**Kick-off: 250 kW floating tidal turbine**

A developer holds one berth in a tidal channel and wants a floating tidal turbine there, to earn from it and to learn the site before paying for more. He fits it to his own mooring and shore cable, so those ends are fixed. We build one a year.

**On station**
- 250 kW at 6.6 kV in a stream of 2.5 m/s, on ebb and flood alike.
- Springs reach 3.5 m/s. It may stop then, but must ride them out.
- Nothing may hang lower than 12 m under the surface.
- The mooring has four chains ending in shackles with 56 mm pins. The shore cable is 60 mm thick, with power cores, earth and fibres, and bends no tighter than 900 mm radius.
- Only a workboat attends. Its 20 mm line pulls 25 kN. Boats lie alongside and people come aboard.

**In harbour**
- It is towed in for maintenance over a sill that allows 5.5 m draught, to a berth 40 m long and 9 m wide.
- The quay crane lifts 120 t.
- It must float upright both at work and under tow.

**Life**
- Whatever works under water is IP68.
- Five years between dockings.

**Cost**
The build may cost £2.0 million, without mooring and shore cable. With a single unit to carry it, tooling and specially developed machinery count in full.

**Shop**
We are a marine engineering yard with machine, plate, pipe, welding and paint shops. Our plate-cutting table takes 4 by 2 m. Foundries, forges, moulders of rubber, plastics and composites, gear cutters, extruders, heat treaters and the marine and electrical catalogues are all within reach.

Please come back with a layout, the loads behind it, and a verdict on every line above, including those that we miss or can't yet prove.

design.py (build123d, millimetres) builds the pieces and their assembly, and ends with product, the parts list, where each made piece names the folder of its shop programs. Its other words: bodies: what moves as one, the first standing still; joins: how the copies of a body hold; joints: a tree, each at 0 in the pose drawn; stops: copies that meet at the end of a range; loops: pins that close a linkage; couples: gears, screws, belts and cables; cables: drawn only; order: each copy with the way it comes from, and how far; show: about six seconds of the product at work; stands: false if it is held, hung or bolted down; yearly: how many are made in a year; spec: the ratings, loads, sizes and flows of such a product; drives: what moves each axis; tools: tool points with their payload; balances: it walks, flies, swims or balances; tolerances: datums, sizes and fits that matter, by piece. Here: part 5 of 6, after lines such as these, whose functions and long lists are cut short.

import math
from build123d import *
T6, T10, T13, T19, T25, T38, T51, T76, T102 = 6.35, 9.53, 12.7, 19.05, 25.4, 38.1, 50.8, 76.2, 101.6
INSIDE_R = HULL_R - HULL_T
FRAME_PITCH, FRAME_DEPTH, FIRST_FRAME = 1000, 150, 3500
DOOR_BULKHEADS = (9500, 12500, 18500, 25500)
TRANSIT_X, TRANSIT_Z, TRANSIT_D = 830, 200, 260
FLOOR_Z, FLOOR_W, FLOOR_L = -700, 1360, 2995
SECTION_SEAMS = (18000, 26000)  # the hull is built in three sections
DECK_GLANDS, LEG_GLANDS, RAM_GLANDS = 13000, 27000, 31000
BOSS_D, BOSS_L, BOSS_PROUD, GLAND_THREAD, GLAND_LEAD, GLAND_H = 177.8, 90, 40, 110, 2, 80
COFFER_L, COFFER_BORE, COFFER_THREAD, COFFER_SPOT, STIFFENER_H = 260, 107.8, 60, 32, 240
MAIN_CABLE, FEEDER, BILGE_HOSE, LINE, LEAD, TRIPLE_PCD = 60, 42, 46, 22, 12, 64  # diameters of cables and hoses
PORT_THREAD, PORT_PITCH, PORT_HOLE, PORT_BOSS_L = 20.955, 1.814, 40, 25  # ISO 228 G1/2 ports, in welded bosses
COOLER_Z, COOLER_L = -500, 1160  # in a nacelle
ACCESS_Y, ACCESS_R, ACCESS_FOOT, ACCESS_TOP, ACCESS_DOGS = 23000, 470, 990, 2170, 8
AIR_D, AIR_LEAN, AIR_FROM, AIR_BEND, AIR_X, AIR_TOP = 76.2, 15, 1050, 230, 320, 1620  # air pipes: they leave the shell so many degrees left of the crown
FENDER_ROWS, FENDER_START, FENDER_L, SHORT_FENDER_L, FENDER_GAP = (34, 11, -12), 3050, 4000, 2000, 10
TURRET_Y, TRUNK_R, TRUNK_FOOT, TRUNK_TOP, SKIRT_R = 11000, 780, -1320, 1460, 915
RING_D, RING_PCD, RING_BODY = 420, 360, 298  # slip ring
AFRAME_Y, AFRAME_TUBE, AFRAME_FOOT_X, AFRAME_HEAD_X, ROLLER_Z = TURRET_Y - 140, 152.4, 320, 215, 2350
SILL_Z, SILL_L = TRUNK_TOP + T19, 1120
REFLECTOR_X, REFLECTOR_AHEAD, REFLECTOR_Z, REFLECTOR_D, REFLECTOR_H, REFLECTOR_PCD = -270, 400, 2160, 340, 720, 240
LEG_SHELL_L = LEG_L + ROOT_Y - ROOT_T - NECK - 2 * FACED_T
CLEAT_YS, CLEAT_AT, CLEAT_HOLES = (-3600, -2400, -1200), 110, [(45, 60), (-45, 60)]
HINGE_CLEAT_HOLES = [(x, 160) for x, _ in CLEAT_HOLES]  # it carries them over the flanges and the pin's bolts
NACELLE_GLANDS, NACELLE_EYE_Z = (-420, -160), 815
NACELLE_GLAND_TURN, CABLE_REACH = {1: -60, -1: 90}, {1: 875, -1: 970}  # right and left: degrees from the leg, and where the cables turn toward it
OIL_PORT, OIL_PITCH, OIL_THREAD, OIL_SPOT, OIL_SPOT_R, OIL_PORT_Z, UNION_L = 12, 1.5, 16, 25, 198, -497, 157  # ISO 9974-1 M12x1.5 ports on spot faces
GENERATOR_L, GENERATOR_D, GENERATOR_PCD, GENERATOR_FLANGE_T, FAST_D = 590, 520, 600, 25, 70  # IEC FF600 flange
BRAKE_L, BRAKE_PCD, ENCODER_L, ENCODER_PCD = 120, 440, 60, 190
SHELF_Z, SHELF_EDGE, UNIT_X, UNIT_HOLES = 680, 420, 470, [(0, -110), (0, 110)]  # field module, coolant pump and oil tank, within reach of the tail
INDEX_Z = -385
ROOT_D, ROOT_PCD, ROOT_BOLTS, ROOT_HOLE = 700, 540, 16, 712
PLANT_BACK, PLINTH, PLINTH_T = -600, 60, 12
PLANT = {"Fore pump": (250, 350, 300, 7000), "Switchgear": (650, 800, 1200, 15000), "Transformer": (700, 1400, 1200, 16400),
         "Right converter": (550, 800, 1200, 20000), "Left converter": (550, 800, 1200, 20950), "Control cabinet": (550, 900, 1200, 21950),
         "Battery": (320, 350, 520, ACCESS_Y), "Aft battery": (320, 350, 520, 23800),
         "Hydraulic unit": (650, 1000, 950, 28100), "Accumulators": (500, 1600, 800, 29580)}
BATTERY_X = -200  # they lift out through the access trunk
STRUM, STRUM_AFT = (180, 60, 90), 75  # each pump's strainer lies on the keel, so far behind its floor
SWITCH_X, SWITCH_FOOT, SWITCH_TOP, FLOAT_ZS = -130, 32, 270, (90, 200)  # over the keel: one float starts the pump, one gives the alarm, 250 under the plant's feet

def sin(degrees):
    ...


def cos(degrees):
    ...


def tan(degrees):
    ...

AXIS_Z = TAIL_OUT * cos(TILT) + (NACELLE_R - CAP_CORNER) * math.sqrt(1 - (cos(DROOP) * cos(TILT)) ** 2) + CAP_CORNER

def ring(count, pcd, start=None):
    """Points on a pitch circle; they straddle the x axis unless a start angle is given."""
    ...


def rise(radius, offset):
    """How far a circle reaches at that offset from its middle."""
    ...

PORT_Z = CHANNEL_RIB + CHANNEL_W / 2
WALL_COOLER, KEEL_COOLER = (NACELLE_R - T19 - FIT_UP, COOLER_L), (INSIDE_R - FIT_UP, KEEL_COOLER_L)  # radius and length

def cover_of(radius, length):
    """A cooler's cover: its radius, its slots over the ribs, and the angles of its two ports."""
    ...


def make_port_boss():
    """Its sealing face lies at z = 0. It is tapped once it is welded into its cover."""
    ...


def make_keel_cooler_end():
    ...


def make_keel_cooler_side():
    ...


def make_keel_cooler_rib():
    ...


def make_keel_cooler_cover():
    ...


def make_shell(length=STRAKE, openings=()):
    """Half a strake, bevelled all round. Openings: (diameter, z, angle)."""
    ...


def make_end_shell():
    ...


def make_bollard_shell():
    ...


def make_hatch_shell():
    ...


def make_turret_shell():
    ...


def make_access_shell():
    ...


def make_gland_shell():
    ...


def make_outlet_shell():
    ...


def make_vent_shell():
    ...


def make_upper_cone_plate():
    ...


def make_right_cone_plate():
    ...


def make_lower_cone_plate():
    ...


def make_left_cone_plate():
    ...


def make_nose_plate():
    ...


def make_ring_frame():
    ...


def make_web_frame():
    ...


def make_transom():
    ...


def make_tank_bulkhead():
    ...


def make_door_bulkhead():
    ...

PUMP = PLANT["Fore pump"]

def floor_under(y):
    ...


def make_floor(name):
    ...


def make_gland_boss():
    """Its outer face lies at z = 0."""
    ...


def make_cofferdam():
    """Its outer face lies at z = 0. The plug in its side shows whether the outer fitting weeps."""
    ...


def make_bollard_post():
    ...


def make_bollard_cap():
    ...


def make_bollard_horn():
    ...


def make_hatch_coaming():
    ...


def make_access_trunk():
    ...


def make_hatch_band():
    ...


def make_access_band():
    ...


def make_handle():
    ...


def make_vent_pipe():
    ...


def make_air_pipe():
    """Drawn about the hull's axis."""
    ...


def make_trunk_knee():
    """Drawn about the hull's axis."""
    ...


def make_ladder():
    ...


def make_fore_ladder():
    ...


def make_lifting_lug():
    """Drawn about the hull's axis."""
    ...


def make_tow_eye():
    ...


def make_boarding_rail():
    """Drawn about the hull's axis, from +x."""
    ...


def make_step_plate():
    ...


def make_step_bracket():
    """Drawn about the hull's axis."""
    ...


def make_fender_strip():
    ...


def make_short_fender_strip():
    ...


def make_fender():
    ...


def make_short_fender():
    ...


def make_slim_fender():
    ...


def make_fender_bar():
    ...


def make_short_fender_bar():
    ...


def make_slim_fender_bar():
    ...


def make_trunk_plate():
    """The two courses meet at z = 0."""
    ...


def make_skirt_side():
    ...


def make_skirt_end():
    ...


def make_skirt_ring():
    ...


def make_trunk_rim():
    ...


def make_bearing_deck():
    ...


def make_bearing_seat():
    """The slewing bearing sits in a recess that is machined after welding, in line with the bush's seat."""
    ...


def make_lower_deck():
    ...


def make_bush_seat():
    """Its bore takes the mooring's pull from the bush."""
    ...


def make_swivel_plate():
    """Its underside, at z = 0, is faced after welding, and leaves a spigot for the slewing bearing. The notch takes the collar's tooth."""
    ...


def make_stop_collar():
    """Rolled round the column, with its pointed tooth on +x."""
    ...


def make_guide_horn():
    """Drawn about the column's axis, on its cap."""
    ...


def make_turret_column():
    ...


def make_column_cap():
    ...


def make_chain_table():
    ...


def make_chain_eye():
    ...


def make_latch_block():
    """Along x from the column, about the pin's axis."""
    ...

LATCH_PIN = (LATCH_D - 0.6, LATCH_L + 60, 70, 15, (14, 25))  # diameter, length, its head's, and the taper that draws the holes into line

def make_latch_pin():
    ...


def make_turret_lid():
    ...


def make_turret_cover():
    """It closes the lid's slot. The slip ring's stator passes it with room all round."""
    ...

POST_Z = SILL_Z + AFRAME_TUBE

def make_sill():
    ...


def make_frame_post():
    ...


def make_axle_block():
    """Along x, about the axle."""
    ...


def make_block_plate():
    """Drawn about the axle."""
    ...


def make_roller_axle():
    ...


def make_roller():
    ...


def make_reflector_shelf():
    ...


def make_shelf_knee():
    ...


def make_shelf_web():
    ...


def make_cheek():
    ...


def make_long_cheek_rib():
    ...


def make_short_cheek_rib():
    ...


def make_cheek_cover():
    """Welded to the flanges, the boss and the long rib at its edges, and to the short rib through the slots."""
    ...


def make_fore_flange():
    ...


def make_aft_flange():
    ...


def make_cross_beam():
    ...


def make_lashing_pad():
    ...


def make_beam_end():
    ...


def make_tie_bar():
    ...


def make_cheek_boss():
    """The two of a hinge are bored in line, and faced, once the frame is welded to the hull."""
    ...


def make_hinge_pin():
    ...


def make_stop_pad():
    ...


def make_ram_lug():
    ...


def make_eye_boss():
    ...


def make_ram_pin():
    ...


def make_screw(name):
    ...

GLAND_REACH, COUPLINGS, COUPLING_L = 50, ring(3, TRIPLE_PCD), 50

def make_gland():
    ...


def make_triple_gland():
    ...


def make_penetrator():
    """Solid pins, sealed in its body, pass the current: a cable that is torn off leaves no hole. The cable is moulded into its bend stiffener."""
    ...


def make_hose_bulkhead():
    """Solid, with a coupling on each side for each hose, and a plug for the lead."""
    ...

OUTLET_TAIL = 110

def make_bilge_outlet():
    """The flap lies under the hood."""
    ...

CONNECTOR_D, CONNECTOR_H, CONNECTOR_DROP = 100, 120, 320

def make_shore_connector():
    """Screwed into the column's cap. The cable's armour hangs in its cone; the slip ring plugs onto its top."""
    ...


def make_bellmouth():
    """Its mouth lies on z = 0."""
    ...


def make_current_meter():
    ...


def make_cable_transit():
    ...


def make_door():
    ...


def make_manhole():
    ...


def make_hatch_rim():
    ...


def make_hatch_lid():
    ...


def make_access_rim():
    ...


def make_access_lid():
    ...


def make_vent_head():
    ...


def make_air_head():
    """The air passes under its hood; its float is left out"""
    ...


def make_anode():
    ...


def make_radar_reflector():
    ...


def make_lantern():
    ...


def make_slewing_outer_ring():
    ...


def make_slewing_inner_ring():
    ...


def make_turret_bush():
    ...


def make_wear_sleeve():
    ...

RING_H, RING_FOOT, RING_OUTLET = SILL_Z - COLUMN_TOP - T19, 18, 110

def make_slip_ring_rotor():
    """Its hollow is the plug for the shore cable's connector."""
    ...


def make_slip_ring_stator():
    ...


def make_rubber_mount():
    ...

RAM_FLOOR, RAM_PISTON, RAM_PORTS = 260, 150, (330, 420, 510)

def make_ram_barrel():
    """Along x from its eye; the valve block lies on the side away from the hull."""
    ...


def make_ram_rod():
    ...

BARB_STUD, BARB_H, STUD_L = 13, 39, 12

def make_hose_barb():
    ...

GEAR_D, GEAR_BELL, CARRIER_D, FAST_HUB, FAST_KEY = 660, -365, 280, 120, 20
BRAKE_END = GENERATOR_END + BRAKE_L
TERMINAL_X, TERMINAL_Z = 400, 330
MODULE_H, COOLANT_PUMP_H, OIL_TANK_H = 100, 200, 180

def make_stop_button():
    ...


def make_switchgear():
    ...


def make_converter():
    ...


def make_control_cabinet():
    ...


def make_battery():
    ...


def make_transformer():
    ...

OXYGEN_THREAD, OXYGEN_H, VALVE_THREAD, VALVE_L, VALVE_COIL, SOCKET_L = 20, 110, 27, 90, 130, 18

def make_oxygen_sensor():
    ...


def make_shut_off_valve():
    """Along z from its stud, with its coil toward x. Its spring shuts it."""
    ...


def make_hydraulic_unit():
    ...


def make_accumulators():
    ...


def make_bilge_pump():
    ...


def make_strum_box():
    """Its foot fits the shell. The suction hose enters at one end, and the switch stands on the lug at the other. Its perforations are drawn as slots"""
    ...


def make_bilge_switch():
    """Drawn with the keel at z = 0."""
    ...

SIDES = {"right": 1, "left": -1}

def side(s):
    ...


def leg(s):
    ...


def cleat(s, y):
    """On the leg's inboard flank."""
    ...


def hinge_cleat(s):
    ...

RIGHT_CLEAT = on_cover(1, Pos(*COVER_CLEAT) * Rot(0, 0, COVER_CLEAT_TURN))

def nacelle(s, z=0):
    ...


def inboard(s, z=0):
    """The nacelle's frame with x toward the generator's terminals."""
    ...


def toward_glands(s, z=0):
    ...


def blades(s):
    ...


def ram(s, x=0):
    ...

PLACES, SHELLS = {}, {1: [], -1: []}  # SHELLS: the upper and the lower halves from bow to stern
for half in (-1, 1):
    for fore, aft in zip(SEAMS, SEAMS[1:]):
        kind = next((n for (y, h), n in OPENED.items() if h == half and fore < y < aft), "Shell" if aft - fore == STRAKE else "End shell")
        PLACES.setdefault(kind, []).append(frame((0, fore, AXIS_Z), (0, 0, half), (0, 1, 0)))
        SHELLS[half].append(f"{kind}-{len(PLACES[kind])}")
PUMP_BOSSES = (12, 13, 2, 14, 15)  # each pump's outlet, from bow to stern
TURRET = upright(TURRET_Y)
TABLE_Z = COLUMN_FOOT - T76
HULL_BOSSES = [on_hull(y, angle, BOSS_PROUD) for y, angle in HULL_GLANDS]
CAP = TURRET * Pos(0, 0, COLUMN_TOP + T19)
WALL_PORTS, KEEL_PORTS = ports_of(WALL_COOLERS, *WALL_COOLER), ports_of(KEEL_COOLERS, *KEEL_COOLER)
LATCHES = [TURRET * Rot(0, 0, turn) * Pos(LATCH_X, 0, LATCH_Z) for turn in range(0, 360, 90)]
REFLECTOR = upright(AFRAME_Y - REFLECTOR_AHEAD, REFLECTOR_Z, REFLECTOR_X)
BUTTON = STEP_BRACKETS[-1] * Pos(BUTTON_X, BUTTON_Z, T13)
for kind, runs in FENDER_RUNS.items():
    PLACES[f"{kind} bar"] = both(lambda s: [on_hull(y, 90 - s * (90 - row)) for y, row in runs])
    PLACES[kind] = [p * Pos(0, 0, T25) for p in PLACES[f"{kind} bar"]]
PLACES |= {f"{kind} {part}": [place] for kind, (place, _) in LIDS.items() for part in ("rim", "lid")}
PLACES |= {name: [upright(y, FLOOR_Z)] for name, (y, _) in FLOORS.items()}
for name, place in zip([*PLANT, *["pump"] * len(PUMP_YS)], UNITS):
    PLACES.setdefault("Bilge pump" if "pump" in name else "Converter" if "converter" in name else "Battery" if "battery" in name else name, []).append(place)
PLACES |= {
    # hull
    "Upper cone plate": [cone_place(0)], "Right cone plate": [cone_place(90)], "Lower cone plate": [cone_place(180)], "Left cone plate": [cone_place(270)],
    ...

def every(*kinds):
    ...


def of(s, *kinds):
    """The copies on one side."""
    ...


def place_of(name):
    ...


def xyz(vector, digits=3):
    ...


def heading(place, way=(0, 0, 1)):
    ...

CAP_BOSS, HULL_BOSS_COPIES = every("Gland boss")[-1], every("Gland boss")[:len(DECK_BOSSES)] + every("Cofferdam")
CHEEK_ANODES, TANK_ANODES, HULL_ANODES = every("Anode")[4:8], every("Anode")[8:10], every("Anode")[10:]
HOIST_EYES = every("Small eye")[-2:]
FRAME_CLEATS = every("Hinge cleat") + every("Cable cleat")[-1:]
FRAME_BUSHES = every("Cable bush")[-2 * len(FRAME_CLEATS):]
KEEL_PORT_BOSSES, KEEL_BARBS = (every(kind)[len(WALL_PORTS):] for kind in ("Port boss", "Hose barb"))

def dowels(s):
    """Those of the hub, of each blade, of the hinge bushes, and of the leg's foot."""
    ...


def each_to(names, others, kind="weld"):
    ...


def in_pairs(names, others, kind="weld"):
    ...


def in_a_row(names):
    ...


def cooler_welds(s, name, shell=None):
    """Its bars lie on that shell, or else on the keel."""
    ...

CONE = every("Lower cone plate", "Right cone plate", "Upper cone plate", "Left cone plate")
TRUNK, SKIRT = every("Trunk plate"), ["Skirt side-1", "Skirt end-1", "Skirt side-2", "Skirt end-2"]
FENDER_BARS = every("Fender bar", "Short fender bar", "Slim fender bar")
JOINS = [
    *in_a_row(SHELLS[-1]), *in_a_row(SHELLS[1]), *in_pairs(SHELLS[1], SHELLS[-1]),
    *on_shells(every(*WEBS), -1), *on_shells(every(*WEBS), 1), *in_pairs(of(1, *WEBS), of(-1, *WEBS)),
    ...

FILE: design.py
for hand, s in SIDES.items():
    shells, backings = of(s, "Leg shell"), of(s, "Leg backing")
    JOINS += [
        *each_to(of(s, "Step bracket"), of(s, "Step plate")), *in_a_row(of(s, "Block plate", "Axle block", "Frame post", "Sill")),
        # hinge frame
        *[join for kind in ("Fore flange", "Aft flange", "Cheek boss", "Long cheek rib", "Short cheek rib") for plate in ("Cheek", "Cheek cover")
          for join in in_pairs(of(s, kind), of(s, plate))], *in_pairs(of(s, "Stop pad"), of(s, "Cheek")),
        *each_to(of(s, "Beam end", "Lashing pad"), of(s, "Cross beam")), *in_pairs(of(s, "Beam end"), of(s, "Fore flange")), ["Tie bar-1", of(s, "Cheek cover")[s > 0], "weld"],
        *in_pairs(of(s, "Eye boss"), of(s, "Ram lug", "Lever")),
        # leg
        *each_to(of(s, "Lever", "Heel"), of(s, "Knuckle")), *each_to(of(s, "Lever", "Leg tail"), of(s, "Leg root")),
        *in_a_row(of(s, "Leg root", "Leg shell", "Leg flange")), *each_to(shells + of(s, "Leg flange"), of(s, "Leg tail")),
        *in_pairs(backings, of(s, "Leg root") + shells),
        *each_to(of(s, "Leg gusset"), shells[-1:] + of(s, "Leg flange")), *in_pairs(of(s, "Cable cleat"), shells[::-1]),
        *each_to(of(s, "Hinge bush"), of(s, "Knuckle"), "press"), *each_to(dowels(s)[3], of(s, "Knuckle"), "press"),
        *in_pairs(of(s, "Cable bush"), sorted(2 * of(s, "Cable cleat")), "press"),
        # nacelle
        *each_to(of(s, "Nacelle head", "Tail ring", "Saddle", "Neck plate", "Gland boss", "Small eye", "Unit shelf", "Cradle pad"), of(s, "Nacelle shell")),
        *in_pairs(of(s, "Anode"), shells[1:2] + of(s, "Nacelle shell")),
        *cooler_welds(s, "Wall", of(s, "Nacelle shell")), *cooler_welds(s, "Keel"),
        *each_to(of(s, "Port boss"), of(s, "Wall cooler cover")), *each_to(of(s, "Cap post"), of(s, "Tail cover")), *each_to(dowels(s)[4], of(s, "Nacelle flange"), "press"),
        *each_to(of(s, "Saddle", "Neck plate"), of(s, "Nacelle flange")), *each_to(of(s, "Saddle"), of(s, "Neck plate")),
        *each_to(of(s, "Front cone", "Rear cone", "Seal liner"), of(s, "Main shaft"), "press"), *each_to(of(s, "Front cup", "Rear cup"), of(s, "Bearing housing"), "press"),
        *each_to(of(s, "Oil seal", "Earthing ring"), of(s, "Bearing cover"), "press"),
        # rotor
        *each_to(of(s, "Drive plate", "Hub plate"), of(s, "Hub flange")), *each_to(of(s, "Small anode"), of(s, "Hub plate")[1:]),
        *each_to(of(s, "Hub flange", "Spinner barrel"), of(s, "Spinner ring")), *each_to(of(s, "Spinner band"), of(s, "Spinner barrel")),
        *[join for pins, seat in zip(dowels(s), of(s, "Main shaft") + every(f"{hand.title()} blade")) for join in each_to(pins, [seat], "press")],
        *each_to(of(s, "Shear pin"), of(s, "Main shaft", "Drive plate"), "press")]


# ---------------------------------------------------------------- order of assembly

X, Y, Z, BACK_X, BACK_Y, BACK_Z = (1, 0, 0), (0, 1, 0), (0, 0, 1), (-1, 0, 0), (0, -1, 0), (0, 0, -1)
WORLD = Location()


def put(names, way=Z, travel=400, seen_in=None):
    """One step for all copies that come from the same side; way lies in each copy's own frame, unless another is given."""
    steps = {}
    for name in names:
        steps.setdefault(tuple(heading(seen_in or place_of(name), way)), []).append(name)
    return [{"put": together, "from": list(way), "travel": travel} for way, together in steps.items()]


def singly(names, *how):
    return [step for name in names for step in put([name], *how)]


def by_path(names, place, *moves):
    return [{"put": names, "path": [heading(place, move) for move in moves]}]


def group(name, first, *steps):
    return [{"group": name, "steps": [{"put": first}, *steps]}]


def section(name, *steps):
    """A length of the hull, built aside and brought up from aft."""
    return [step for step in steps if "group" in step] + [{"group": name, "steps": [step for step in steps if "put" in step]}] + put([f"@{name}"], Y, 2000, WORLD)


BOW, MIDDLE, STERN = zip((0, *SECTION_SEAMS), (*SECTION_SEAMS, math.inf))


def lying_in(span, names):
    return [name for name in names if span[0] <= round(place_of(name).position.Y) < span[1]]


def strakes(span, half):
    names = lying_in(span, SHELLS[half])
    return put(names[::2], X, 2500) + put(names[1::2], X, 2500)


def bottom(span):
    return strakes(span, -1) + put(lying_in(span, every("Strum box")), Z, 1500)


def halves(span, *kinds):
    return [step for s in SIDES.values() for step in put(lying_in(span, of(s, *kinds)), Z, 2500, WORLD)]


def bulkheads(span):
    """With what is welded into them."""
    doors = lying_in(span, every("Cable transit", "Door"))
    return (halves(span, "Tank bulkhead", "Door bulkhead", "Transom") + put(lying_in(span, every("Manhole") + TANK_ANODES), Z, 2500, WORLD)
            + (by_path(doors, WORLD, (0, -300, 0), (0, 0, 2500)) if doors else []))

def closed(span):
    """The bilge switches, the upper strakes, and what is welded onto the skin."""
    return (put(lying_in(span, every("Bilge switch")), Z, 2500) + strakes(span, 1) + put(lying_in(span, HULL_BOSS_COPIES))
            + put(lying_in(span, FENDER_BARS + HULL_ANODES), Z, 900) + put(lying_in(span, every("Lifting lug", "Boarding rail", "Step bracket")), Z, 1800, WORLD)
            + put(lying_in(span, every("Air pipe")), (-sin(AIR_LEAN), 0, cos(AIR_LEAN))) + put(lying_in(span, every("Air head"))))


def skid(name, way, *fittings):
    """A floor with its plant slides in through the ring frames."""
    on_it = lambda names: [n for n in names if floor_under(place_of(n).position.Y) == name]
    plant = every("Switchgear", "Transformer", "Converter", "Control cabinet", "Battery", "Hydraulic unit", "Accumulators", "Bilge pump")
    return group(name, [f"{name}-1"], *put(on_it(plant), Z, 1400), *put(on_it(every("Plant bolt")), Z, 1400), *fittings) + put([f"@{name}"], way, 20000, WORLD)


def cofferdams_shut():
    """Their inner glands and plugs are carried in at the stern section's open end."""
    steps = []
    for inner, plug in zip(every("Gland")[4:8] + every("Triple gland")[2:], every("Test plug")[4:]):
        for name in (inner, plug):
            steps += by_path([name], WORLD, heading(place_of(name), (0, 0, 60)), (0, 0, 600), (0, -7000, 0))
    return steps


def hinge_frame(hand, s):
    steps = []
    for k, way in enumerate((Z, BACK_Z)):
        cheek, fore, aft, boss, pad, lug, eye, cover, *ribs = (of(s, kind)[k] for kind in (
            "Cheek", "Fore flange", "Aft flange", "Cheek boss", "Stop pad", "Ram lug", "Eye boss", "Cheek cover", "Long cheek rib", "Short cheek rib"))
        steps += group(f"{hand} cheek {k + 1}", [cheek], *put([boss]), *put([fore, aft]), *put(ribs + [CHEEK_ANODES[k + 2 * (s < 0)]], way, 400, side(s)),
                       *put([cover], way), *put([pad], way[:2] + (-way[2],), 400, side(s)))
        steps += group(f"{hand} lug {k + 1}", [lug], *put([eye])) + put([f"@{hand} cheek {k + 1}", f"@{hand} lug {k + 1}"], X, 3000, side(s))
    ends = [step for end, way in zip(of(s, "Beam end"), (Z, BACK_Z)) for step in put([end], way)]
    return steps + group(f"{hand} beam", of(s, "Cross beam"), *put(of(s, "Lashing pad")), *ends) + by_path([f"@{hand} beam"], side(s), (0, -700, 0), (3000, 0, 0))


def leg_steps(hand, s):
    ends = [(name, way) for kind in ("Lever", "Heel") for name, way in zip(of(s, kind), (Z, BACK_Z))]
    backings = of(s, "Leg backing")
    courses = backings[:1] + [name for course in zip(of(s, "Leg shell"), backings[1:]) for name in course]
    return group(f"{hand} leg", of(s, "Knuckle"), *[step for name, way in ends for step in put([name], way)], *put(of(s, "Eye boss")[2:]),
                 *put(of(s, "Leg root")), *put(of(s, "Leg tail")), *singly(courses, Z, LEG_SHELL_L), *put(of(s, "Leg flange")),
                 *put(of(s, "Leg gusset"), X), *put(of(s, "Cable cleat"), Y, 600), *put(of(s, "Anode")[:1]),
                 *put(of(s, "Hinge bush")), *put(dowels(s)[3]), *put(of(s, "Cable bush"), Z, 100))


def nacelle_steps(hand, s):
    n = nacelle(s)
    return [
        *group(f"{hand} bearing cover", of(s, "Bearing cover"), *put(of(s, "Oil seal"), BACK_Z), *put(of(s, "Earthing ring", "Cover O-ring"))),
        *group(f"{hand} shaft", of(s, "Main shaft"), *put(dowels(s)[0], BACK_Z), *put(of(s, "Seal housing", "Seal liner"), Z, 900), *put(of(s, "Seal O-ring"), Z, 800),
               *put(of(s, "Front cone", "Front cup"), Z, 800), *put(of(s, "Bearing housing"), Z, 800), *put(of(s, "Seal screw")),
               *put(of(s, "Rear cone", "Rear cup"), BACK_Z, 500), *put(of(s, "Lock nut")), *put([f"@{hand} bearing cover"], Z, 400, n),
               *put(of(s, "Bearing cover screw")), *put(of(s, "Housing O-ring"), Z, 500)),
        *group(f"{hand} gearbox", of(s, "Gearbox housing", "Gearbox input", "Gearbox output"), *put(of(s, "Index sensor"))),
        *group(f"{hand} cooler cover", of(s, "Wall cooler cover"), *put(of(s, "Port boss"))),
        *group(f"{hand} tail cover", of(s, "Tail cover"), *put(of(s, "Cap post")), *put(of(s, "Inner tail O-ring", "Outer tail O-ring"), BACK_Z)),
        *group(f"{hand} nacelle", of(s, "Nacelle shell"), *put(of(s, "Wall cooler end")[:1], Z, 1600), *put(of(s, "Wall cooler side", "Wall cooler rib"), Z, 1600),
               *put(of(s, "Wall cooler end")[1:], Z, 1600), *put([f"@{hand} cooler cover"], Z, 1600, n), *put(of(s, "Nacelle head"), BACK_Z),
               *put(of(s, "Cradle pad"), X), *put(of(s, "Anode")[1:]), *put(of(s, "Unit shelf")), *put(of(s, "Tail ring")), *put(of(s, "Gland boss")), *put(of(s, "Small eye"), Y),
               *put(of(s, "Saddle"), X, 600), *put(of(s, "Neck plate"), Y), *put(of(s, "Nacelle flange")), *put(dowels(s)[4], BACK_Z), *put(of(s, "Gland")),
               *[step for name in of(s, "Hose barb") for step in by_path([name], place_of(name), (0, 0, 200), (1700, 0, 0))],
               *put([f"@{hand} shaft"], BACK_Z, 600, n), *put(of(s, "Housing screw"), Z, 600), *put([f"@{hand} gearbox"], Z, 1700, n), *put(of(s, "Gearbox bolt"), Z, 1700),
               *[step for name in of(s, "Oil union") for step in by_path([name], place_of(name), (0, 0, 155), (0, 230, 0), (0, 0, -80), (-1700, 0, 0))],
               *put(of(s, "Generator stator", "Generator rotor"), Z, 1200), *put(of(s, "Generator bolt"), Z, 1000), *put(of(s, "Brake body", "Brake disc")),
               *put(of(s, "Brake screw")), *put(of(s, "Encoder body", "Encoder hub")),
               *[step for name in of(s, "Field module", "Coolant pump", "Oil tank") for step in by_path([name], place_of(name), (-60, 0, 0), (0, 0, 500))], *put(of(s, "Small screw")),
               *put([f"@{hand} tail cover"], Z, 400, n), *put(of(s, "Tail bolt", "Test plug")), *put(of(s, "Tail cap"), BACK_Z), *put(of(s, "Cap bolt")))]


def rotor_steps(hand, s):
    steps, fitting = [], []
    for k, blade in enumerate(blades(s)):
        steps += group(f"{hand} blade {k + 1}", [f"{hand.title()} blade-{k + 1}"], *put(dowels(s)[1 + k], BACK_Z))
        fitting += put([f"@{hand} blade {k + 1}"], X, 600, blade)
        bolts = of(s, "Blade bolt")[k * ROOT_BOLTS:][:ROOT_BOLTS]
        for j, (y, _) in enumerate(ring(ROOT_BOLTS, ROOT_PCD)[:ROOT_BOLTS // 2]):  # from upstream, through the hub's open sides
            fitting += by_path([bolts[j], bolts[-1 - j]], blade, (-130, 0, 0), (0, math.copysign(430, y) - y, 0), (0, 0, -900))
    plates = [step for plate, way in zip(of(s, "Hub plate"), (Z, BACK_Z)) for step in put([plate], way)]
    return steps + group(f"{hand} rotor", of(s, "Drive plate"), *put(of(s, "Hub flange")), *plates, *put(of(s, "Small anode")), *put(of(s, "Spinner ring")),
                         *put(of(s, "Spinner barrel"), Z, 600), *put(of(s, "Spinner band"), BACK_Z, 600), *fitting)


def swinging_steps(hand, s):
    """Leg, nacelle, rotor and ram are joined on the ground, and lifted into the frame as one."""
    n = nacelle(s)
    return [
        *leg_steps(hand, s), *nacelle_steps(hand, s), *rotor_steps(hand, s),
        *group(f"{hand} side", [f"@{hand} leg"], *put([f"@{hand} nacelle"], BACK_X, 400, n),
               *[step for k in (0, 1) for step in by_path(of(s, "Leg bolt")[k::2], leg(s), (0, 150, 0), (0, 0, 900 - 1800 * k))],
               *put([f"@{hand} rotor"], BACK_Z, 900, n), *put(of(s, "Hub screw"), Z, 600), *put(of(s, "Shear pin"), BACK_Z, 600),
               *put(of(s, "Spinner dome"), BACK_Z, 800), *put(of(s, "Spinner bolt")),
               *put(of(s, "Ram barrel", "Ram rod"), BACK_X, 600, ram(s)), *put(of(s, "Ram pin")[1:], Z, 700), *put(of(s, "Ram pin bolt")[4:])),
        *put([f"@{hand} side"], X, 3500, side(s)), *put(of(s, "Hinge pin")), *put(of(s, "Hinge pin bolt"), Z, 150),
        *put(of(s, "Ram pin")[:1], Z, 700), *put(of(s, "Ram pin bolt")[:4])]


LAST_BULKHEAD = (DOOR_BULKHEADS[-1] - FRAME_PITCH, SECTION_SEAMS[-1])
ORDER = [
    # Each section is welded, machined and painted before its heavy plant slides in at its open end; only the closing seams come after.
    # Pumps, batteries and the cabinets' modules pass the doors and hatches; for the transformer, a section's seam is opened again
    *bottom(BOW), *halves(BOW, "Ring frame"), *skid("Fore floor", BACK_Y), *bulkheads(BOW), *skid("Turret floor", Z), *closed(BOW),
    *singly(CONE, BACK_X, 3500), *put(["Nose plate-1"]), *put(["Tow eye-1"], Y),
    *group("trunk", TRUNK[:1], *singly(every("Lower deck") + TRUNK[1:2], BACK_X, 1700, WORLD), *put(["Bush seat-1"], BACK_Z, 600), *put(TRUNK[2:3]),
           *put(every("Bearing deck", "Trunk rim"), BACK_X, 1700), *put(["Bearing seat-1"], Z, 900), *put(TRUNK[3:], X, 1000)),
    *put(["@trunk"], Z, 3000, WORLD), *singly(SKIRT + ["Skirt ring-1"], BACK_Z, 900),
    *put(every("Bollard post", "Hatch coaming"), Z, 1000), *put(every("Bollard horn"), Z, 1500), *put(every("Bollard cap", "Hatch band"), Z, 1000),
    *put(["Fore ladder-1"], Z, 3200, WORLD), *put(every("Hatch rim", "Hatch lid")), *put(every("Handle")[:2]), *skid("Transformer floor", Y),
    *group("last bulkhead", lying_in(LAST_BULKHEAD, of(1, "Door bulkhead")), *put(lying_in(LAST_BULKHEAD, of(-1, "Door bulkhead")), X),
           *put(lying_in(LAST_BULKHEAD, every("Cable transit", "Door")), BACK_Y, 400, WORLD)),
    *[step for k, cover in enumerate(every("Keel cooler cover")) for step in group(f"keel cover {k + 1}", [cover], *put(KEEL_PORT_BOSSES[2 * k:][:2]))],
    *section("middle", *bottom(MIDDLE), *put(every("Keel cooler end"), Z, 1500, WORLD), *put(every("Keel cooler side", "Keel cooler rib"), Z, 1500, WORLD),
             *put(["@keel cover 1", "@keel cover 2"], Z, 1500, WORLD), *halves(MIDDLE, "Ring frame"), *singly(KEEL_BARBS, Z, 2500),
             *bulkheads((MIDDLE[0], LAST_BULKHEAD[0])), *closed(MIDDLE), *put(every("Step plate"), Z, 1200), *put(["Access trunk-1"], Z, 1000),
             *put(every("Trunk knee"), X, 1000), *put(every("Access band"), Z, 1000), *singly(every("Vent pipe", "Vent head"), X, 1000),
             *skid("Converter floor", Y), *skid("Landing floor", Y),
             *put(["@last bulkhead"], Y, 1000, WORLD), *put(["Ladder-1"], Z, 3200, WORLD), *put(every("Access rim", "Access lid")), *put(every("Handle")[2:])),
    *section("stern", *bottom(STERN), *halves(STERN, "Ring frame", "Web frame"), *bulkheads(STERN), *closed(STERN),
             *hinge_frame("right", 1), *hinge_frame("left", -1), *put(FRAME_CLEATS, Y), *put(["Tie bar-1"], BACK_Z, 1500, WORLD), *cofferdams_shut(),
             *skid("Hydraulic floor", BACK_Y, *by_path(["Shut-off valve-1"], WORLD, (0, -20, 0), (0, 0, 800)), *put(["Oxygen sensor-1"]))),
    *put(every("Lashing bolt")),
    *swinging_steps("right", 1), *swinging_steps("left", -1), *put(FRAME_BUSHES, Z, 100),
    # turret
    *put(["Turret bush-1"], BACK_Z, 800), *put(every("Pad bolt"), Z, 800), *put(every("Slewing outer ring", "Slewing inner ring"), Z, 1500), *put(every("Slewing bolt"), Z, 1500),
    *group("swivel", ["Swivel plate-1"], *put(every("Latch block"))), *put(["@swivel"], Z, 1500, WORLD), *put(every("Swivel bolt"), Z, 1500),
    *group("cap", ["Column cap-1"], *put([CAP_BOSS]), *put(HOIST_EYES + every("Guide horn"), Y)),
    *group("column", ["Turret column-1"], *put(["Wear sleeve-1"], BACK_Z), *put(["Stop collar-1"]), *put(["@cap"], Z, 400, WORLD), *put(["Chain table-1"], BACK_Z),
           *put(every("Chain eye", "Bellmouth"), BACK_Z, 700, WORLD), *put(["Shore connector-1"], Z, 600)),
    *put(["@column"], BACK_Z, 3000, WORLD),
    *[step for pin, place in zip(every("Latch pin"), LATCHES) for step in by_path([pin], place, (LATCH_PIN[1] + 10, 0, 0), (0, 0, 1500))], *put(every("Latch screw"), Z, 1500),
    *put(every("Slip ring rotor", "Slip ring stator"), Z, 1200), *put(every("Slip ring bolt", "Rubber mount"), Z, 1200),
    *group("A-frame", ["Turret lid-1"], *put(every("Sill"), Z, 400, WORLD), *put(every("Frame post"), Z, 400, WORLD),
           *put(every("Axle block")), *put(every("Block plate")), *singly(every("Reflector shelf", "Shelf knee", "Shelf web"), BACK_Y, 700, WORLD)),
    *put(["@A-frame"], Z, 1000, WORLD), *by_path(["Lid bolt-9"], WORLD, (0, 0, 150), (-1200, 0, 0)),
    *put([bolt for bolt in every("Lid bolt") if bolt != "Lid bolt-9"], Z, 1200), *by_path(["Turret cover-1"], WORLD, (0, 0, 170), (0, 1800, 0)),
    *put(every("Cover bolt"), Z, 1200),
    *put(["Roller-1"], Z, 600, WORLD), *put(["Roller axle-1"], Z, 1000), *put(["Axle screw-1"]),
    # outfit
    *put(["Radar reflector-1"]), *by_path(every("Reflector bolt"), WORLD, (0, 0, -300), (-1200, 0, 0)), *put(["Lantern-1"]),
    *put(every("Gland")[-1:] + every("Triple gland")[:2] + every("Control penetrator", "Power penetrator", "Hose bulkhead", "Current meter", "Bilge outlet")),
    *[step for rubber, bar in zip(every("Fender", "Slim fender", "Short fender"), every("Fender strip", "Short fender strip"))
      for step in group(rubber.lower(), [rubber], *put([bar], X, FENDER_L)) + put([f"@{rubber.lower()}"], Z, 900, place_of(rubber))],
    *put(every("Fender screw", "Slim fender screw"), Z, 900),
    *put(["Stop button-1"]), *put(every("Small screw")[-2:])]


# ---------------------------------------------------------------- cables and hoses
#
# Rails
#   6.6 kV 22 A    shore cable - bellmouth - hang-off and connector - slip ring - deck gland - switchgear (breaker) - transformer
#   690 V 230 A    transformer - two converters, on a feeder each
#   0-690 V 175 A  (265 A peak) each converter - cofferdam and its penetrator - leg - nacelle gland - generator, 3 x 95 mm2 and earth
#   400 V 63 A     transformer's auxiliary winding - control cabinet: the hydraulic unit's starters (42 A), the converters' pumps and the charger
#   24 V 80 A      charger and two batteries, 400 Ah: PC, field modules, brakes (11 A each), coolant pumps (3 A each), valves, sensors, lantern
#   24 V 100 A     batteries - a 30 A fuse for each of the five bilge pumps (20 A, 2 x 16 mm2) - the pump's own relay, which its bilge switch works. The stop chain never cuts it
#   210 bar        accumulators - shut-off valve - hydraulic unit - cofferdams and their bulkhead fittings - two hoses to each ram; the accumulators give 130 l, and folding both legs takes 115
#   coolant        in each nacelle: pump - generator - gearbox - wall cooler - pump; in the hull: each converter - its keel cooler
#   oil            in each nacelle: tank - bearing housing, main bearings and the sea's seal - tank; a leak either way moves the level switch
#   earth          a core of every power cable, from each unit's frame to the switchgear's earth bar and the shore cable;
#                  it bonds the legs to the hull, and the earthing rings bond the rotors to the legs' anodes
# Drivers and inputs
#   generators: the converters, led by the PC over their control leads; without the grid they brake into their resistors
#   brake, coolant pump, oil level, encoder and index sensor of a nacelle: its field module, on the nacelle's control cable (24 V and both halves of the Ethernet ring);
#     the brake's supply and its release switch have cores of their own, to the safety relay
#   ram valves, stroke sensors, current meters and oxygen sensor: the hydraulic unit's field module, on its control lead; the valves' supply is a core of its own, from the safety relay
#   shut-off valve: the safety relay, on its own lead
#   stop button, the bilge switches' upper floats (on two cores of each pump's cable), lantern and the slip ring's fibre: the control cabinet
# Stop chain
#   stop button on deck, overspeed, high water and watchdog - safety relay in the control cabinet. At once it takes the converters' torque off and opens
#   their contactors, and drops the brakes' 24 V, the hydraulic unit's starters, the ram valves' supply and the shut-off valve.
#   A generator's torque is gone in 20 ms; its brake touches after 50 ms and closes over 0.2 s, by when the rotor has gained a quarter in speed at the most.
#   Each brake's release switch lies in its converter's torque-off circuit too, so that the two never brake together, whatever drops the brake.
#   The ram valves centre, the accumulators are shut off, and the load-holding valves keep the legs where they are.
#   The breaker stays in, and the charger with it. It trips only on an electrical fault, or on high water at the transformer; the pumps then run on the batteries

def at(place, *point):
    return (place * Pos(*point)).position


def inside(x, y, z):
    return Vector(x, y, AXIS_Z + z)


def laid(body, d, corners):
    """A run from corner to corner, each rounded to 3.7 diameters."""
    radius, ways = 3.7 * d, [(b - a).normalized() for a, b in zip(corners, corners[1:])]
    points = [(corners[0], ways[0])]
    for corner, a, b in zip(corners[1:], ways, ways[1:]):
        half = a.get_angle(b) / 2
        points += [(corner - a * radius * tan(half), a), (corner + (b - a).normalized() * radius * (1 / cos(half) - 1), (a + b).normalized()),
                   (corner + b * radius * tan(half), b)]
    return [[body, xyz(point, 1), xyz(way, 4)] for point, way in [*points, (corners[-1], ways[-1])]]


def cable(d, *runs, finish="black rubber"):
    """runs: (body, corners); between two bodies the cable hangs in a free loop."""
    return {"d": d, "finish": finish, "through": [point for body, corners in runs for point in laid(body, d, corners)]}


def in_hull(d, *ways):
    return cable(d, ("hull", sum(ways, [])))


def through(boss, hole=None, outside=120, within=300):
    """Inward through a gland of the hull."""
    x, y = (0, 0) if hole is None else ring(3, TRIPLE_PCD)[hole]
    return [at(HULL_BOSSES[boss], x, y, GLAND_H + outside), at(HULL_BOSSES[boss], x, y, -within)]


def penetrating(boss, outside):
    """Onto a keel penetrator's stiffener; and from its pins through the cofferdam."""
    return ([at(boss, 0, 0, z) for z in run] for run in ((STIFFENER_H + outside, STIFFENER_H), (-GLAND_REACH, -650)))


def tray(s, level, y):
    """The cables lie one above the other along each side, in line with the transits."""
    return [inside(s * TRANSIT_X, y, TRANSIT_Z + level)]


def into_back(name, level, offset=0):
    y = PLANT[name][3] + offset
    return tray(-1, level, y) + [inside(PLANT_BACK, y, TRANSIT_Z + level)]


def into_top(name, offset=0, x=-325, over=260):
    y, top = PLANT[name][3] + offset, FLOOR_Z + T19 + PLANT[name][2]
    return [inside(x, y, top + over), inside(x, y, top)]


def into(name, s, level, offset=0):
    """From the left tray into a cabinet's back; from the right one overhead into its top."""
    if s < 0:
        return into_back(name, level, offset)
    over, top = into_top(name, offset)
    return tray(s, level, top.Y + math.copysign(500, offset or 1)) + [Vector(450, over.Y, over.Z), over, top]


def link(d, a, b, level, offsets):
    return in_hull(d, into_back(a, level, offsets[0])[::-1], into_back(b, level, offsets[1]))


def up_the_leg(s, gland_z, hole):
    """Out of the nacelle, round the leg's flange, and through the cleats."""
    out, (x, y) = at(toward_glands(s, gland_z), CABLE_REACH[s], 0, 0), CLEAT_HOLES[hole]
    top = at(cleat(s, CLEAT_YS[-1]), x, y, T19 / 2 + s * 20)
    return [out, out + Vector(heading(nacelle(s), X)) * 500, at(cleat(s, CLEAT_YS[0]), x, y, -s * 250), top]


def up_the_frame(s, k):
    """From the slack loop through the hinge's cleat, and toward the keel: on the right behind the inner cheek's flange, on the left hanging free."""
    (x, y), (_, low) = HINGE_CLEAT_HOLES[k], CLEAT_HOLES[k]
    held = [at(hinge_cleat(s), s * x, y - dip, z) for dip, z in ((70 - 15 * k, -165), (0, -95), (0, 140))]
    if s > 0:
        return held + [at(RIGHT_CLEAT, x, low, z) for z in (-250, 430 - 120 * k)] + [at(side(s), -1390 + 130 * k, -520 - 60 * k, -770)]
    return held + [at(side(s), -850, -520 - 60 * k, 690 + 100 * k)]


CONTROL = "Control cabinet"
CABLES = []
for hand, s in SIDES.items():
    n, carrier, (control_z, power_z) = nacelle(s), f"{hand} leg", NACELLE_GLANDS
    power = [at(inboard(s, TERMINAL_Z), TERMINAL_X, 0, 0), at(toward_glands(s, power_z), TERMINAL_X, 0, 0)] + up_the_leg(s, power_z, 0)
    deck = SHELF_Z + T13
    control = [at(n, x, -s * y, z) for x, y, z in ((-UNIT_X, 90, deck + 60), (-300, 400, deck + 60), (-200, 400, -60))]
    control += [at(toward_glands(s, control_z), 385, 0, 0)] + up_the_leg(s, control_z, 1)
    within = lambda d, *corners: cable(d, (carrier, [at(n, x, s * y, z) for x, y, z in corners]))
    polar = lambda r, angle, z: (r * cos(angle), r * sin(angle), z)
    cover, _, ports = cover_of(*WALL_COOLER)
    outlet, inlet, port_z, barb = 180 + ports[0], 180 + ports[1], COOLER_Z + PORT_Z, rise(cover, PORT_HOLE / 2) - PORT_BOSS_L - BARB_H
    power_out, power_in = penetrating(PLACES["Power penetrator"][s < 0], 230)
    control_out, control_in = penetrating(PLACES["Control penetrator"][s < 0], 230)
    CABLES += [
        cable(MAIN_CABLE, (carrier, power), ("hull", up_the_frame(s, 0) + power_out)),
        in_hull(MAIN_CABLE, power_in, tray(s, 15, LEG_GLANDS - 250), into(f"{hand.title()} converter", s, 15, 200)),
        cable(MAIN_CABLE, (carrier, control), ("hull", up_the_frame(s, 1) + control_out)),
        in_hull(MAIN_CABLE, control_in, tray(s, 80, LEG_GLANDS - 1100), into(CONTROL, s, 80, 380)),
        # from the field module to brake, encoder, index sensor, coolant pump and oil tank
        within(LEAD, (50 - UNIT_X, 0, deck + 60), (-BRAKE_PCD / 2 - 25, 0, deck + 60)),
        within(LEAD, (-UNIT_X, 0, deck + MODULE_H), (-UNIT_X, 0, BRAKE_END + 35), (-80, 0, BRAKE_END + 35)),
        within(LEAD, (-UNIT_X, 90, deck + 50), (-390, 210, deck + 50), (-390, 210, INDEX_Z), (-440, 0, INDEX_Z), (-GEAR_D / 2 - 40, 0, INDEX_Z)),
        within(LEAD, (-UNIT_X, -60, deck + MODULE_H), (-UNIT_X, -60, 950), (UNIT_X, -60, 950), (UNIT_X, -60, deck + COOLANT_PUMP_H)),
        within(LEAD, (-UNIT_X, 60, deck + MODULE_H), (-UNIT_X, 60, 955), (0, UNIT_X, 955), (0, UNIT_X, deck + OIL_TANK_H + 25)),
        # oil
        *[within(LEAD, (k * 90, UNIT_X, z), polar(530, angle, z), polar(530, angle, OIL_PORT_Z), (k * 450, 0, OIL_PORT_Z), (k * (OIL_SPOT_R + UNION_L), 0, OIL_PORT_Z))
          for k, angle, z in ((-1, 130, deck + 30), (1, 55, deck + 150))],
        # coolant
        within(LINE, (UNIT_X, 90, deck + 60), polar(440, 37, deck + 60), polar(440, 37, 537), polar(GENERATOR_D / 2, 37, 537)),
        within(LINE, polar(GENERATOR_D / 2, 37, 237), polar(440, 37, 237), polar(440, 37, -300), polar(GEAR_D / 2, 37, -300)),
        within(LINE, *[polar(r, inlet, z) for r, z in ((GEAR_D / 2, -270), (385, -270), (475, port_z), (barb, port_z))]),
        within(LINE, polar(barb, outlet, port_z), polar(445, outlet, port_z), polar(470, 60, 400), polar(440, 60, deck + 150), (UNIT_X, 90, deck + 150)),
        link(FEEDER, f"{hand.title()} converter", "Transformer", 60 + 25 * s, (-250, 450 + 100 * s)),
        link(LEAD, CONTROL, f"{hand.title()} converter", -118 - 8 * s, (-380, 50))]
    for k, (port, d) in enumerate(zip(RAM_PORTS, (LINE, LINE, LEAD))):  # two hoses and the stroke sensor's lead
        end = into_top("Hydraulic unit", 400, -465 + s * (20 + 30 * k), 150)
        fitting = [at(PLACES["Hose bulkhead"][s < 0], *COUPLINGS[k], z) for z in (GLAND_H + 60, GLAND_H, -GLAND_REACH - COUPLING_L, -900)]
        CABLES += [cable(d, (f"{hand} ram barrel", [at(ram(s), port, 190, -s * z) for z in (90, 230)]), ("hull", fitting[:2])),
                   in_hull(d, fitting[2:], [Vector(end[0].X, RAM_GLANDS - 700, end[0].Z)], end)]
    for k, boss in enumerate(KEEL_PORTS[2 * (s < 0):][:2]):  # the converter's coolant
        port = [at(boss, *point) for point in ((260 - 60 * k, 0, BARB_H + 90), (0, 0, BARB_H + 90), (0, 0, BARB_H))]
        CABLES.append(in_hull(LINE, [inside(x, port[0].Y, z) for x, z in ((PLANT_BACK, -450), (-770, -450), (-770, -770))], port))
    meter, end = PLACES["Current meter"][s < 0], into_top("Hydraulic unit", 300, -465 + s * 110, 220)
    CABLES.append(in_hull(LEAD, [at(meter, *COUPLINGS[1], z) for z in (-GLAND_REACH, -900)], [Vector(end[0].X, RAM_GLANDS - 200, end[0].Z)], end))

for pump, strum, boss, (level, offset) in zip(PLACES["Bilge pump"], PLACES["Strum box"], PUMP_BOSSES, ((-93, -100), (-50, -150), (-75, -200), (-50, 175), (-75, 225))):
    (x, y, _), outlet = pump.position, [at(HULL_BOSSES[boss], 0, 0, z) for z in (-400, -OUTLET_TAIL)]
    s, well = (1 if x > 0 else -1), strum.position.Y
    along = [inside(s * 700, outlet[0].Y + 400, 560)] * (y - outlet[0].Y > 2000)
    CABLES += [
        in_hull(BILGE_HOSE, [at(pump, 0, PUMP[1] / 2 - 10, 130), at(pump, 0, well - y, 130), inside(x, well, -860), at(strum, STRUM[0] / 2, 0, STRUM[2] / 2)]),  # from the bilge
        in_hull(BILGE_HOSE, [at(pump, 0, 128, z) for z in (240, 480)], [inside(s * 700, y + 128, z) for z in (20, 520)], along, outlet),  # overboard
        in_hull(LEAD, [at(strum, SWITCH_X, 0, z) for z in (SWITCH_TOP, 370)], [inside(x - s * 140, well, 370 - INSIDE_R)],
                [at(pump, -s * u, v, 240) for u, v in ((140, well - y), (140, 0), (70, 0))]),  # from the bilge switch
        in_hull(LINE, [at(pump, 0, 0, z) for z in (PUMP[2] - 40, 520)], tray(s, level, y + math.copysign(300, PLANT[CONTROL][3] - y)), into(CONTROL, s, level, offset))]

RING_FACE = [at(TURRET, x, rise(RING_BODY / 2, x), TRUNK_TOP + RING_OUTLET) for x in (-40, 60)]
VALVE_OUT, COIL = (at(PLACES["Shut-off valve"][0], *point) for point in ((0, 0, VALVE_L), (VALVE_COIL, 0, VALVE_L - 35)))
CABLES += [
    cable(MAIN_CABLE, ("turret", [at(CAP, 0, 0, -CONNECTOR_DROP), at(TURRET, 0, 0, TABLE_Z - 100)])),
    in_hull(MAIN_CABLE, [RING_FACE[0], RING_FACE[0] + Vector(0, 700, 0)], through(1, outside=300, within=420), into_top("Switchgear", -200, -420)),
    in_hull(LINE, [RING_FACE[1], RING_FACE[1] + Vector(0, 700, 0)], through(0, 0), tray(1, 80, DECK_GLANDS + 200), into(CONTROL, 1, 80, -380)),
    in_hull(LEAD, [at(REFLECTOR, -0.8 * r, 0.6 * r, z) for r, z in ((75, REFLECTOR_H + 12), (190, REFLECTOR_H + 12), (190, -60))], [inside(-410, AFRAME_Y - 100, POST_Z + 60),
            inside(-410, TURRET_Y + 200, SILL_Z + 30), inside(-410, TURRET_Y + 900, SILL_Z + 30)], through(3, 1), tray(-1, -55, DECK_GLANDS + 800), into_back(CONTROL, -55, -200)),
    link(FEEDER, "Transformer", "Switchgear", 60, (-500, 200)), link(LINE, "Transformer", CONTROL, -30, (200, -300)), link(LEAD, "Switchgear", CONTROL, -75, (0, -150)),
    in_hull(LINE, into_top("Battery", 0, BATTERY_X - 100, 200)[::-1], tray(-1, -55, ACCESS_Y - 250), into_back(CONTROL, -55, 200)),
    in_hull(LINE, into_top("Aft battery", 0, BATTERY_X - 100, 200)[::-1], into_top("Battery", 80, BATTERY_X - 100, 200)),
    link(LINE, "Hydraulic unit", CONTROL, -30, (-300, 280)), link(LEAD, "Hydraulic unit", CONTROL, -75, (-200, 120)),
    in_hull(LINE, [VALVE_OUT, Vector(VALVE_OUT.X, PLANT["Hydraulic unit"][3] + PLANT["Hydraulic unit"][1] / 2, VALVE_OUT.Z)]),
    in_hull(LEAD, [COIL, inside(COIL.X, COIL.Y, TRANSIT_Z - 95)], tray(-1, -95, COIL.Y), into_back(CONTROL, -95, 60)),
    in_hull(LEAD, [at(PLACES["Oxygen sensor"][0], 0, y, z) for y, z in ((0, OXYGEN_H), (0, OXYGEN_H + 60), (120, OXYGEN_H + 60), (120, 0))]),
    in_hull(LEAD, [at(BUTTON, -34, 0, 45), *[inside(x, at(BUTTON, 0, 0, 45).Y, z) for x, z in ((-500, 1070), (-160, 1165))], inside(-160, DECK_GLANDS + 700, 1165),
                   through(3, 2)[0] + Vector(0, 200, 0)], through(3, 2), tray(-1, -12, DECK_GLANDS + 800), into_back(CONTROL, -12, -250))]


def copies(part, name):
    return [place * part for place in PLACES[name]]


if __name__ == "__main__":
    assembly = Compound(children=[
        *copies(make_end_shell(), "End shell"),  # End shell
        *copies(make_shell(), "Shell"),  # Shell
        *copies(make_turret_shell(), "Turret shell"),  # Turret shell
        *copies(make_gland_shell(), "Gland shell"),  # Gland shell
        *copies(make_bollard_shell(), "Bollard shell"),  # Bollard shell
        *copies(make_hatch_shell(), "Hatch shell"),  # Hatch shell
        *copies(make_access_shell(), "Access shell"),  # Access shell
        *copies(make_outlet_shell(), "Outlet shell"),  # Outlet shell
        *copies(make_vent_shell(), "Vent shell"),  # Vent shell
        *copies(make_slim_fender_bar(), "Slim fender bar"),  # Slim fender bar
        *copies(make_slim_fender(), "Slim fender"),  # Slim fender
        *copies(make_fender_bar(), "Fender bar"),  # Fender bar
        *copies(make_fender(), "Fender"),  # Fender
        *copies(make_short_fender_bar(), "Short fender bar"),  # Short fender bar
        *copies(make_short_fender(), "Short fender"),  # Short fender
        *copies(make_hatch_rim(), "Hatch rim"),  # Hatch rim
        *copies(make_hatch_lid(), "Hatch lid"),  # Hatch lid
        *copies(make_access_rim(), "Access rim"),  # Access rim
        *copies(make_access_lid(), "Access lid"),  # Access lid
        *copies(make_floor("Fore floor"), "Fore floor"),  # Fore floor
        *copies(make_floor("Turret floor"), "Turret floor"),  # Turret floor
        *copies(make_floor("Transformer floor"), "Transformer floor"),  # Transformer floor
        *copies(make_floor("Converter floor"), "Converter floor"),  # Converter floor
        *copies(make_floor("Landing floor"), "Landing floor"),  # Landing floor
        *copies(make_floor("Hydraulic floor"), "Hydraulic floor"),  # Hydraulic floor
        *copies(make_bilge_pump(), "Bilge pump"),  # Bilge pump
        *copies(make_switchgear(), "Switchgear"),  # Switchgear
        *copies(make_transformer(), "Transformer"),  # Transformer
        *copies(make_converter(), "Converter"),  # Converter
        *copies(make_control_cabinet(), "Control cabinet"),  # Control cabinet
        *copies(make_battery(), "Battery"),  # Battery
        *copies(make_hydraulic_unit(), "Hydraulic unit"),  # Hydraulic unit
        *copies(make_accumulators(), "Accumulators"),  # Accumulators
        *copies(make_shut_off_valve(), "Shut-off valve"),  # Shut-off valve
        *copies(make_oxygen_sensor(), "Oxygen sensor"),  # Oxygen sensor
        *copies(make_upper_cone_plate(), "Upper cone plate"),  # Upper cone plate
        *copies(make_right_cone_plate(), "Right cone plate"),  # Right cone plate
        *copies(make_lower_cone_plate(), "Lower cone plate"),  # Lower cone plate
        *copies(make_left_cone_plate(), "Left cone plate"),  # Left cone plate
        *copies(make_nose_plate(), "Nose plate"),  # Nose plate
        *copies(make_ring_frame(), "Ring frame"),  # Ring frame
        *copies(make_web_frame(), "Web frame"),  # Web frame
        *copies(make_tank_bulkhead(), "Tank bulkhead"),  # Tank bulkhead
        *copies(make_manhole(), "Manhole"),  # Manhole
        *copies(make_transom(), "Transom"),  # Transom
        *copies(make_door_bulkhead(), "Door bulkhead"),  # Door bulkhead
        *copies(make_cable_transit(), "Cable transit"),  # Cable transit
        *copies(make_door(), "Door"),  # Door
        *copies(make_screw("Plant bolt"), "Plant bolt"),  # Plant bolt
        *copies(make_gland_boss(), "Gland boss"),  # Gland boss
        *copies(make_cofferdam(), "Cofferdam"),  # Cofferdam
        *copies(make_penetrator(), "Power penetrator"),  # Power penetrator
        *copies(make_penetrator(), "Control penetrator"),  # Control penetrator
        *copies(make_gland(), "Gland"),  # Gland
        *copies(make_triple_gland(), "Triple gland"),  # Triple gland
        *copies(make_hose_bulkhead(), "Hose bulkhead"),  # Hose bulkhead
        *copies(make_bilge_outlet(), "Bilge outlet"),  # Bilge outlet
        *copies(make_strum_box(), "Strum box"),  # Strum box
        *copies(make_bilge_switch(), "Bilge switch"),  # Bilge switch
        *copies(make_keel_cooler_end(), "Keel cooler end"),  # Keel cooler end
        *copies(make_keel_cooler_side(), "Keel cooler side"),  # Keel cooler side
        *copies(make_keel_cooler_rib(), "Keel cooler rib"),  # Keel cooler rib
        *copies(make_keel_cooler_cover(), "Keel cooler cover"),  # Keel cooler cover
        *copies(make_port_boss(), "Port boss"),  # Port boss
        *copies(make_hose_barb(), "Hose barb"),  # Hose barb
        *copies(make_current_meter(), "Current meter"),  # Current meter
        *copies(make_bollard_post(), "Bollard post"),  # Bollard post
        *copies(make_bollard_cap(), "Bollard cap"),  # Bollard cap
        *copies(make_bollard_horn(), "Bollard horn"),  # Bollard horn
        *copies(make_hatch_coaming(), "Hatch coaming"),  # Hatch coaming
        *copies(make_hatch_band(), "Hatch band"),  # Hatch band
        *copies(make_access_trunk(), "Access trunk"),  # Access trunk
        *copies(make_access_band(), "Access band"),  # Access band
        *copies(make_handle(), "Handle"),  # Handle
        *copies(make_vent_pipe(), "Vent pipe"),  # Vent pipe
        *copies(make_vent_head(), "Vent head"),  # Vent head
        *copies(make_air_pipe(), "Air pipe"),  # Air pipe
        *copies(make_air_head(), "Air head"),  # Air head
        *copies(make_trunk_knee(), "Trunk knee"),  # Trunk knee
        *copies(make_ladder(), "Ladder"),  # Ladder
        *copies(make_fore_ladder(), "Fore ladder"),  # Fore ladder
        *copies(make_stop_button(), "Stop button"),  # Stop button
        *copies(make_lifting_lug(), "Lifting lug"),  # Lifting lug
        *copies(make_tow_eye(), "Tow eye"),  # Tow eye
        *copies(make_boarding_rail(), "Boarding rail"),  # Boarding rail
        *copies(make_step_plate(), "Step plate"),  # Step plate
        *copies(make_step_bracket(), "Step bracket"),  # Step bracket
        *copies(make_anode(), "Anode"),  # Anode
        *copies(make_screw("Fender screw"), "Fender screw"),  # Fender screw
        *copies(make_screw("Slim fender screw"), "Slim fender screw"),  # Slim fender screw
        *copies(make_fender_strip(), "Fender strip"),  # Fender strip

        *copies(make_short_fender_strip(), "Short fender strip"),  # Short fender strip
        *copies(make_trunk_plate(), "Trunk plate"),  # Trunk plate
        *copies(make_skirt_side(), "Skirt side"),  # Skirt side
        *copies(make_skirt_end(), "Skirt end"),  # Skirt end
        *copies(make_skirt_ring(), "Skirt ring"),  # Skirt ring
        *copies(make_trunk_rim(), "Trunk rim"),  # Trunk rim
        *copies(make_bearing_deck(), "Bearing deck"),  # Bearing deck
        *copies(make_bearing_seat(), "Bearing seat"),  # Bearing seat
        *copies(make_lower_deck(), "Lower deck"),  # Lower deck
        *copies(make_bush_seat(), "Bush seat"),  # Bush seat
        *copies(make_turret_bush(), "Turret bush"),  # Turret bush
        *copies(make_screw("Pad bolt"), "Pad bolt"),  # Pad bolt
        *copies(make_slewing_outer_ring(), "Slewing outer ring"),  # Slewing outer ring
        *copies(make_slewing_inner_ring(), "Slewing inner ring"),  # Slewing inner ring
        *copies(make_screw("Slewing bolt"), "Slewing bolt"),  # Slewing bolt
        *copies(make_swivel_plate(), "Swivel plate"),  # Swivel plate
        *copies(make_screw("Swivel bolt"), "Swivel bolt"),  # Swivel bolt
        *copies(make_latch_block(), "Latch block"),  # Latch block
        *copies(make_latch_pin(), "Latch pin"),  # Latch pin
        *copies(make_screw("Latch screw"), "Latch screw"),  # Latch screw
        *copies(make_turret_column(), "Turret column"),  # Turret column
        *copies(make_wear_sleeve(), "Wear sleeve"),  # Wear sleeve
        *copies(make_column_cap(), "Column cap"),  # Column cap
        *copies(make_stop_collar(), "Stop collar"),  # Stop collar
        *copies(make_guide_horn(), "Guide horn"),  # Guide horn
        *copies(make_shore_connector(), "Shore connector"),  # Shore connector
        *copies(make_bellmouth(), "Bellmouth"),  # Bellmouth
        *copies(make_chain_table(), "Chain table"),  # Chain table
        *copies(make_chain_eye(), "Chain eye"),  # Chain eye
        *copies(make_slip_ring_rotor(), "Slip ring rotor"),  # Slip ring rotor
        *copies(make_slip_ring_stator(), "Slip ring stator"),  # Slip ring stator
        *copies(make_rubber_mount(), "Rubber mount"),  # Rubber mount
        *copies(make_screw("Slip ring bolt"), "Slip ring bolt"),  # Slip ring bolt
        *copies(make_turret_lid(), "Turret lid"),  # Turret lid
        *copies(make_screw("Lid bolt"), "Lid bolt"),  # Lid bolt
        *copies(make_turret_cover(), "Turret cover"),  # Turret cover
        *copies(make_screw("Cover bolt"), "Cover bolt"),  # Cover bolt
        *copies(make_sill(), "Sill"),  # Sill
        *copies(make_frame_post(), "Frame post"),  # Frame post
        *copies(make_axle_block(), "Axle block"),  # Axle block
        *copies(make_block_plate(), "Block plate"),  # Block plate
        *copies(make_roller(), "Roller"),  # Roller
        *copies(make_roller_axle(), "Roller axle"),  # Roller axle
        *copies(make_screw("Axle screw"), "Axle screw"),  # Axle screw
        *copies(make_reflector_shelf(), "Reflector shelf"),  # Reflector shelf
        *copies(make_shelf_knee(), "Shelf knee"),  # Shelf knee
        *copies(make_shelf_web(), "Shelf web"),  # Shelf web
        *copies(make_radar_reflector(), "Radar reflector"),  # Radar reflector
        *copies(make_screw("Reflector bolt"), "Reflector bolt"),  # Reflector bolt
        *copies(make_lantern(), "Lantern"),  # Lantern
        *copies(make_cheek(), "Cheek"),  # Cheek
        *copies(make_fore_flange(), "Fore flange"),  # Fore flange
        *copies(make_aft_flange(), "Aft flange"),  # Aft flange
        *copies(make_cheek_boss(), "Cheek boss"),  # Cheek boss
        *copies(make_long_cheek_rib(), "Long cheek rib"),  # Long cheek rib
        *copies(make_short_cheek_rib(), "Short cheek rib"),  # Short cheek rib
        *copies(make_cheek_cover(), "Cheek cover"),  # Cheek cover
        *copies(make_stop_pad(), "Stop pad"),  # Stop pad
        *copies(make_cross_beam(), "Cross beam"),  # Cross beam
        *copies(make_beam_end(), "Beam end"),  # Beam end
        *copies(make_lashing_pad(), "Lashing pad"),  # Lashing pad
        *copies(make_screw("Lashing bolt"), "Lashing bolt"),  # Lashing bolt
        *copies(make_tie_bar(), "Tie bar"),  # Tie bar
        *copies(make_hinge_pin(), "Hinge pin"),  # Hinge pin
        *copies(make_screw("Hinge pin bolt"), "Hinge pin bolt"),  # Hinge pin bolt
        *copies(make_ram_lug(), "Ram lug"),  # Ram lug
        *copies(make_eye_boss(), "Eye boss"),  # Eye boss
        *copies(make_ram_pin(), "Ram pin"),  # Ram pin
        *copies(make_screw("Ram pin bolt"), "Ram pin bolt"),  # Ram pin bolt
        *copies(make_ram_barrel(), "Ram barrel"),  # Ram barrel
        *copies(make_ram_rod(), "Ram rod"),  # Ram rod
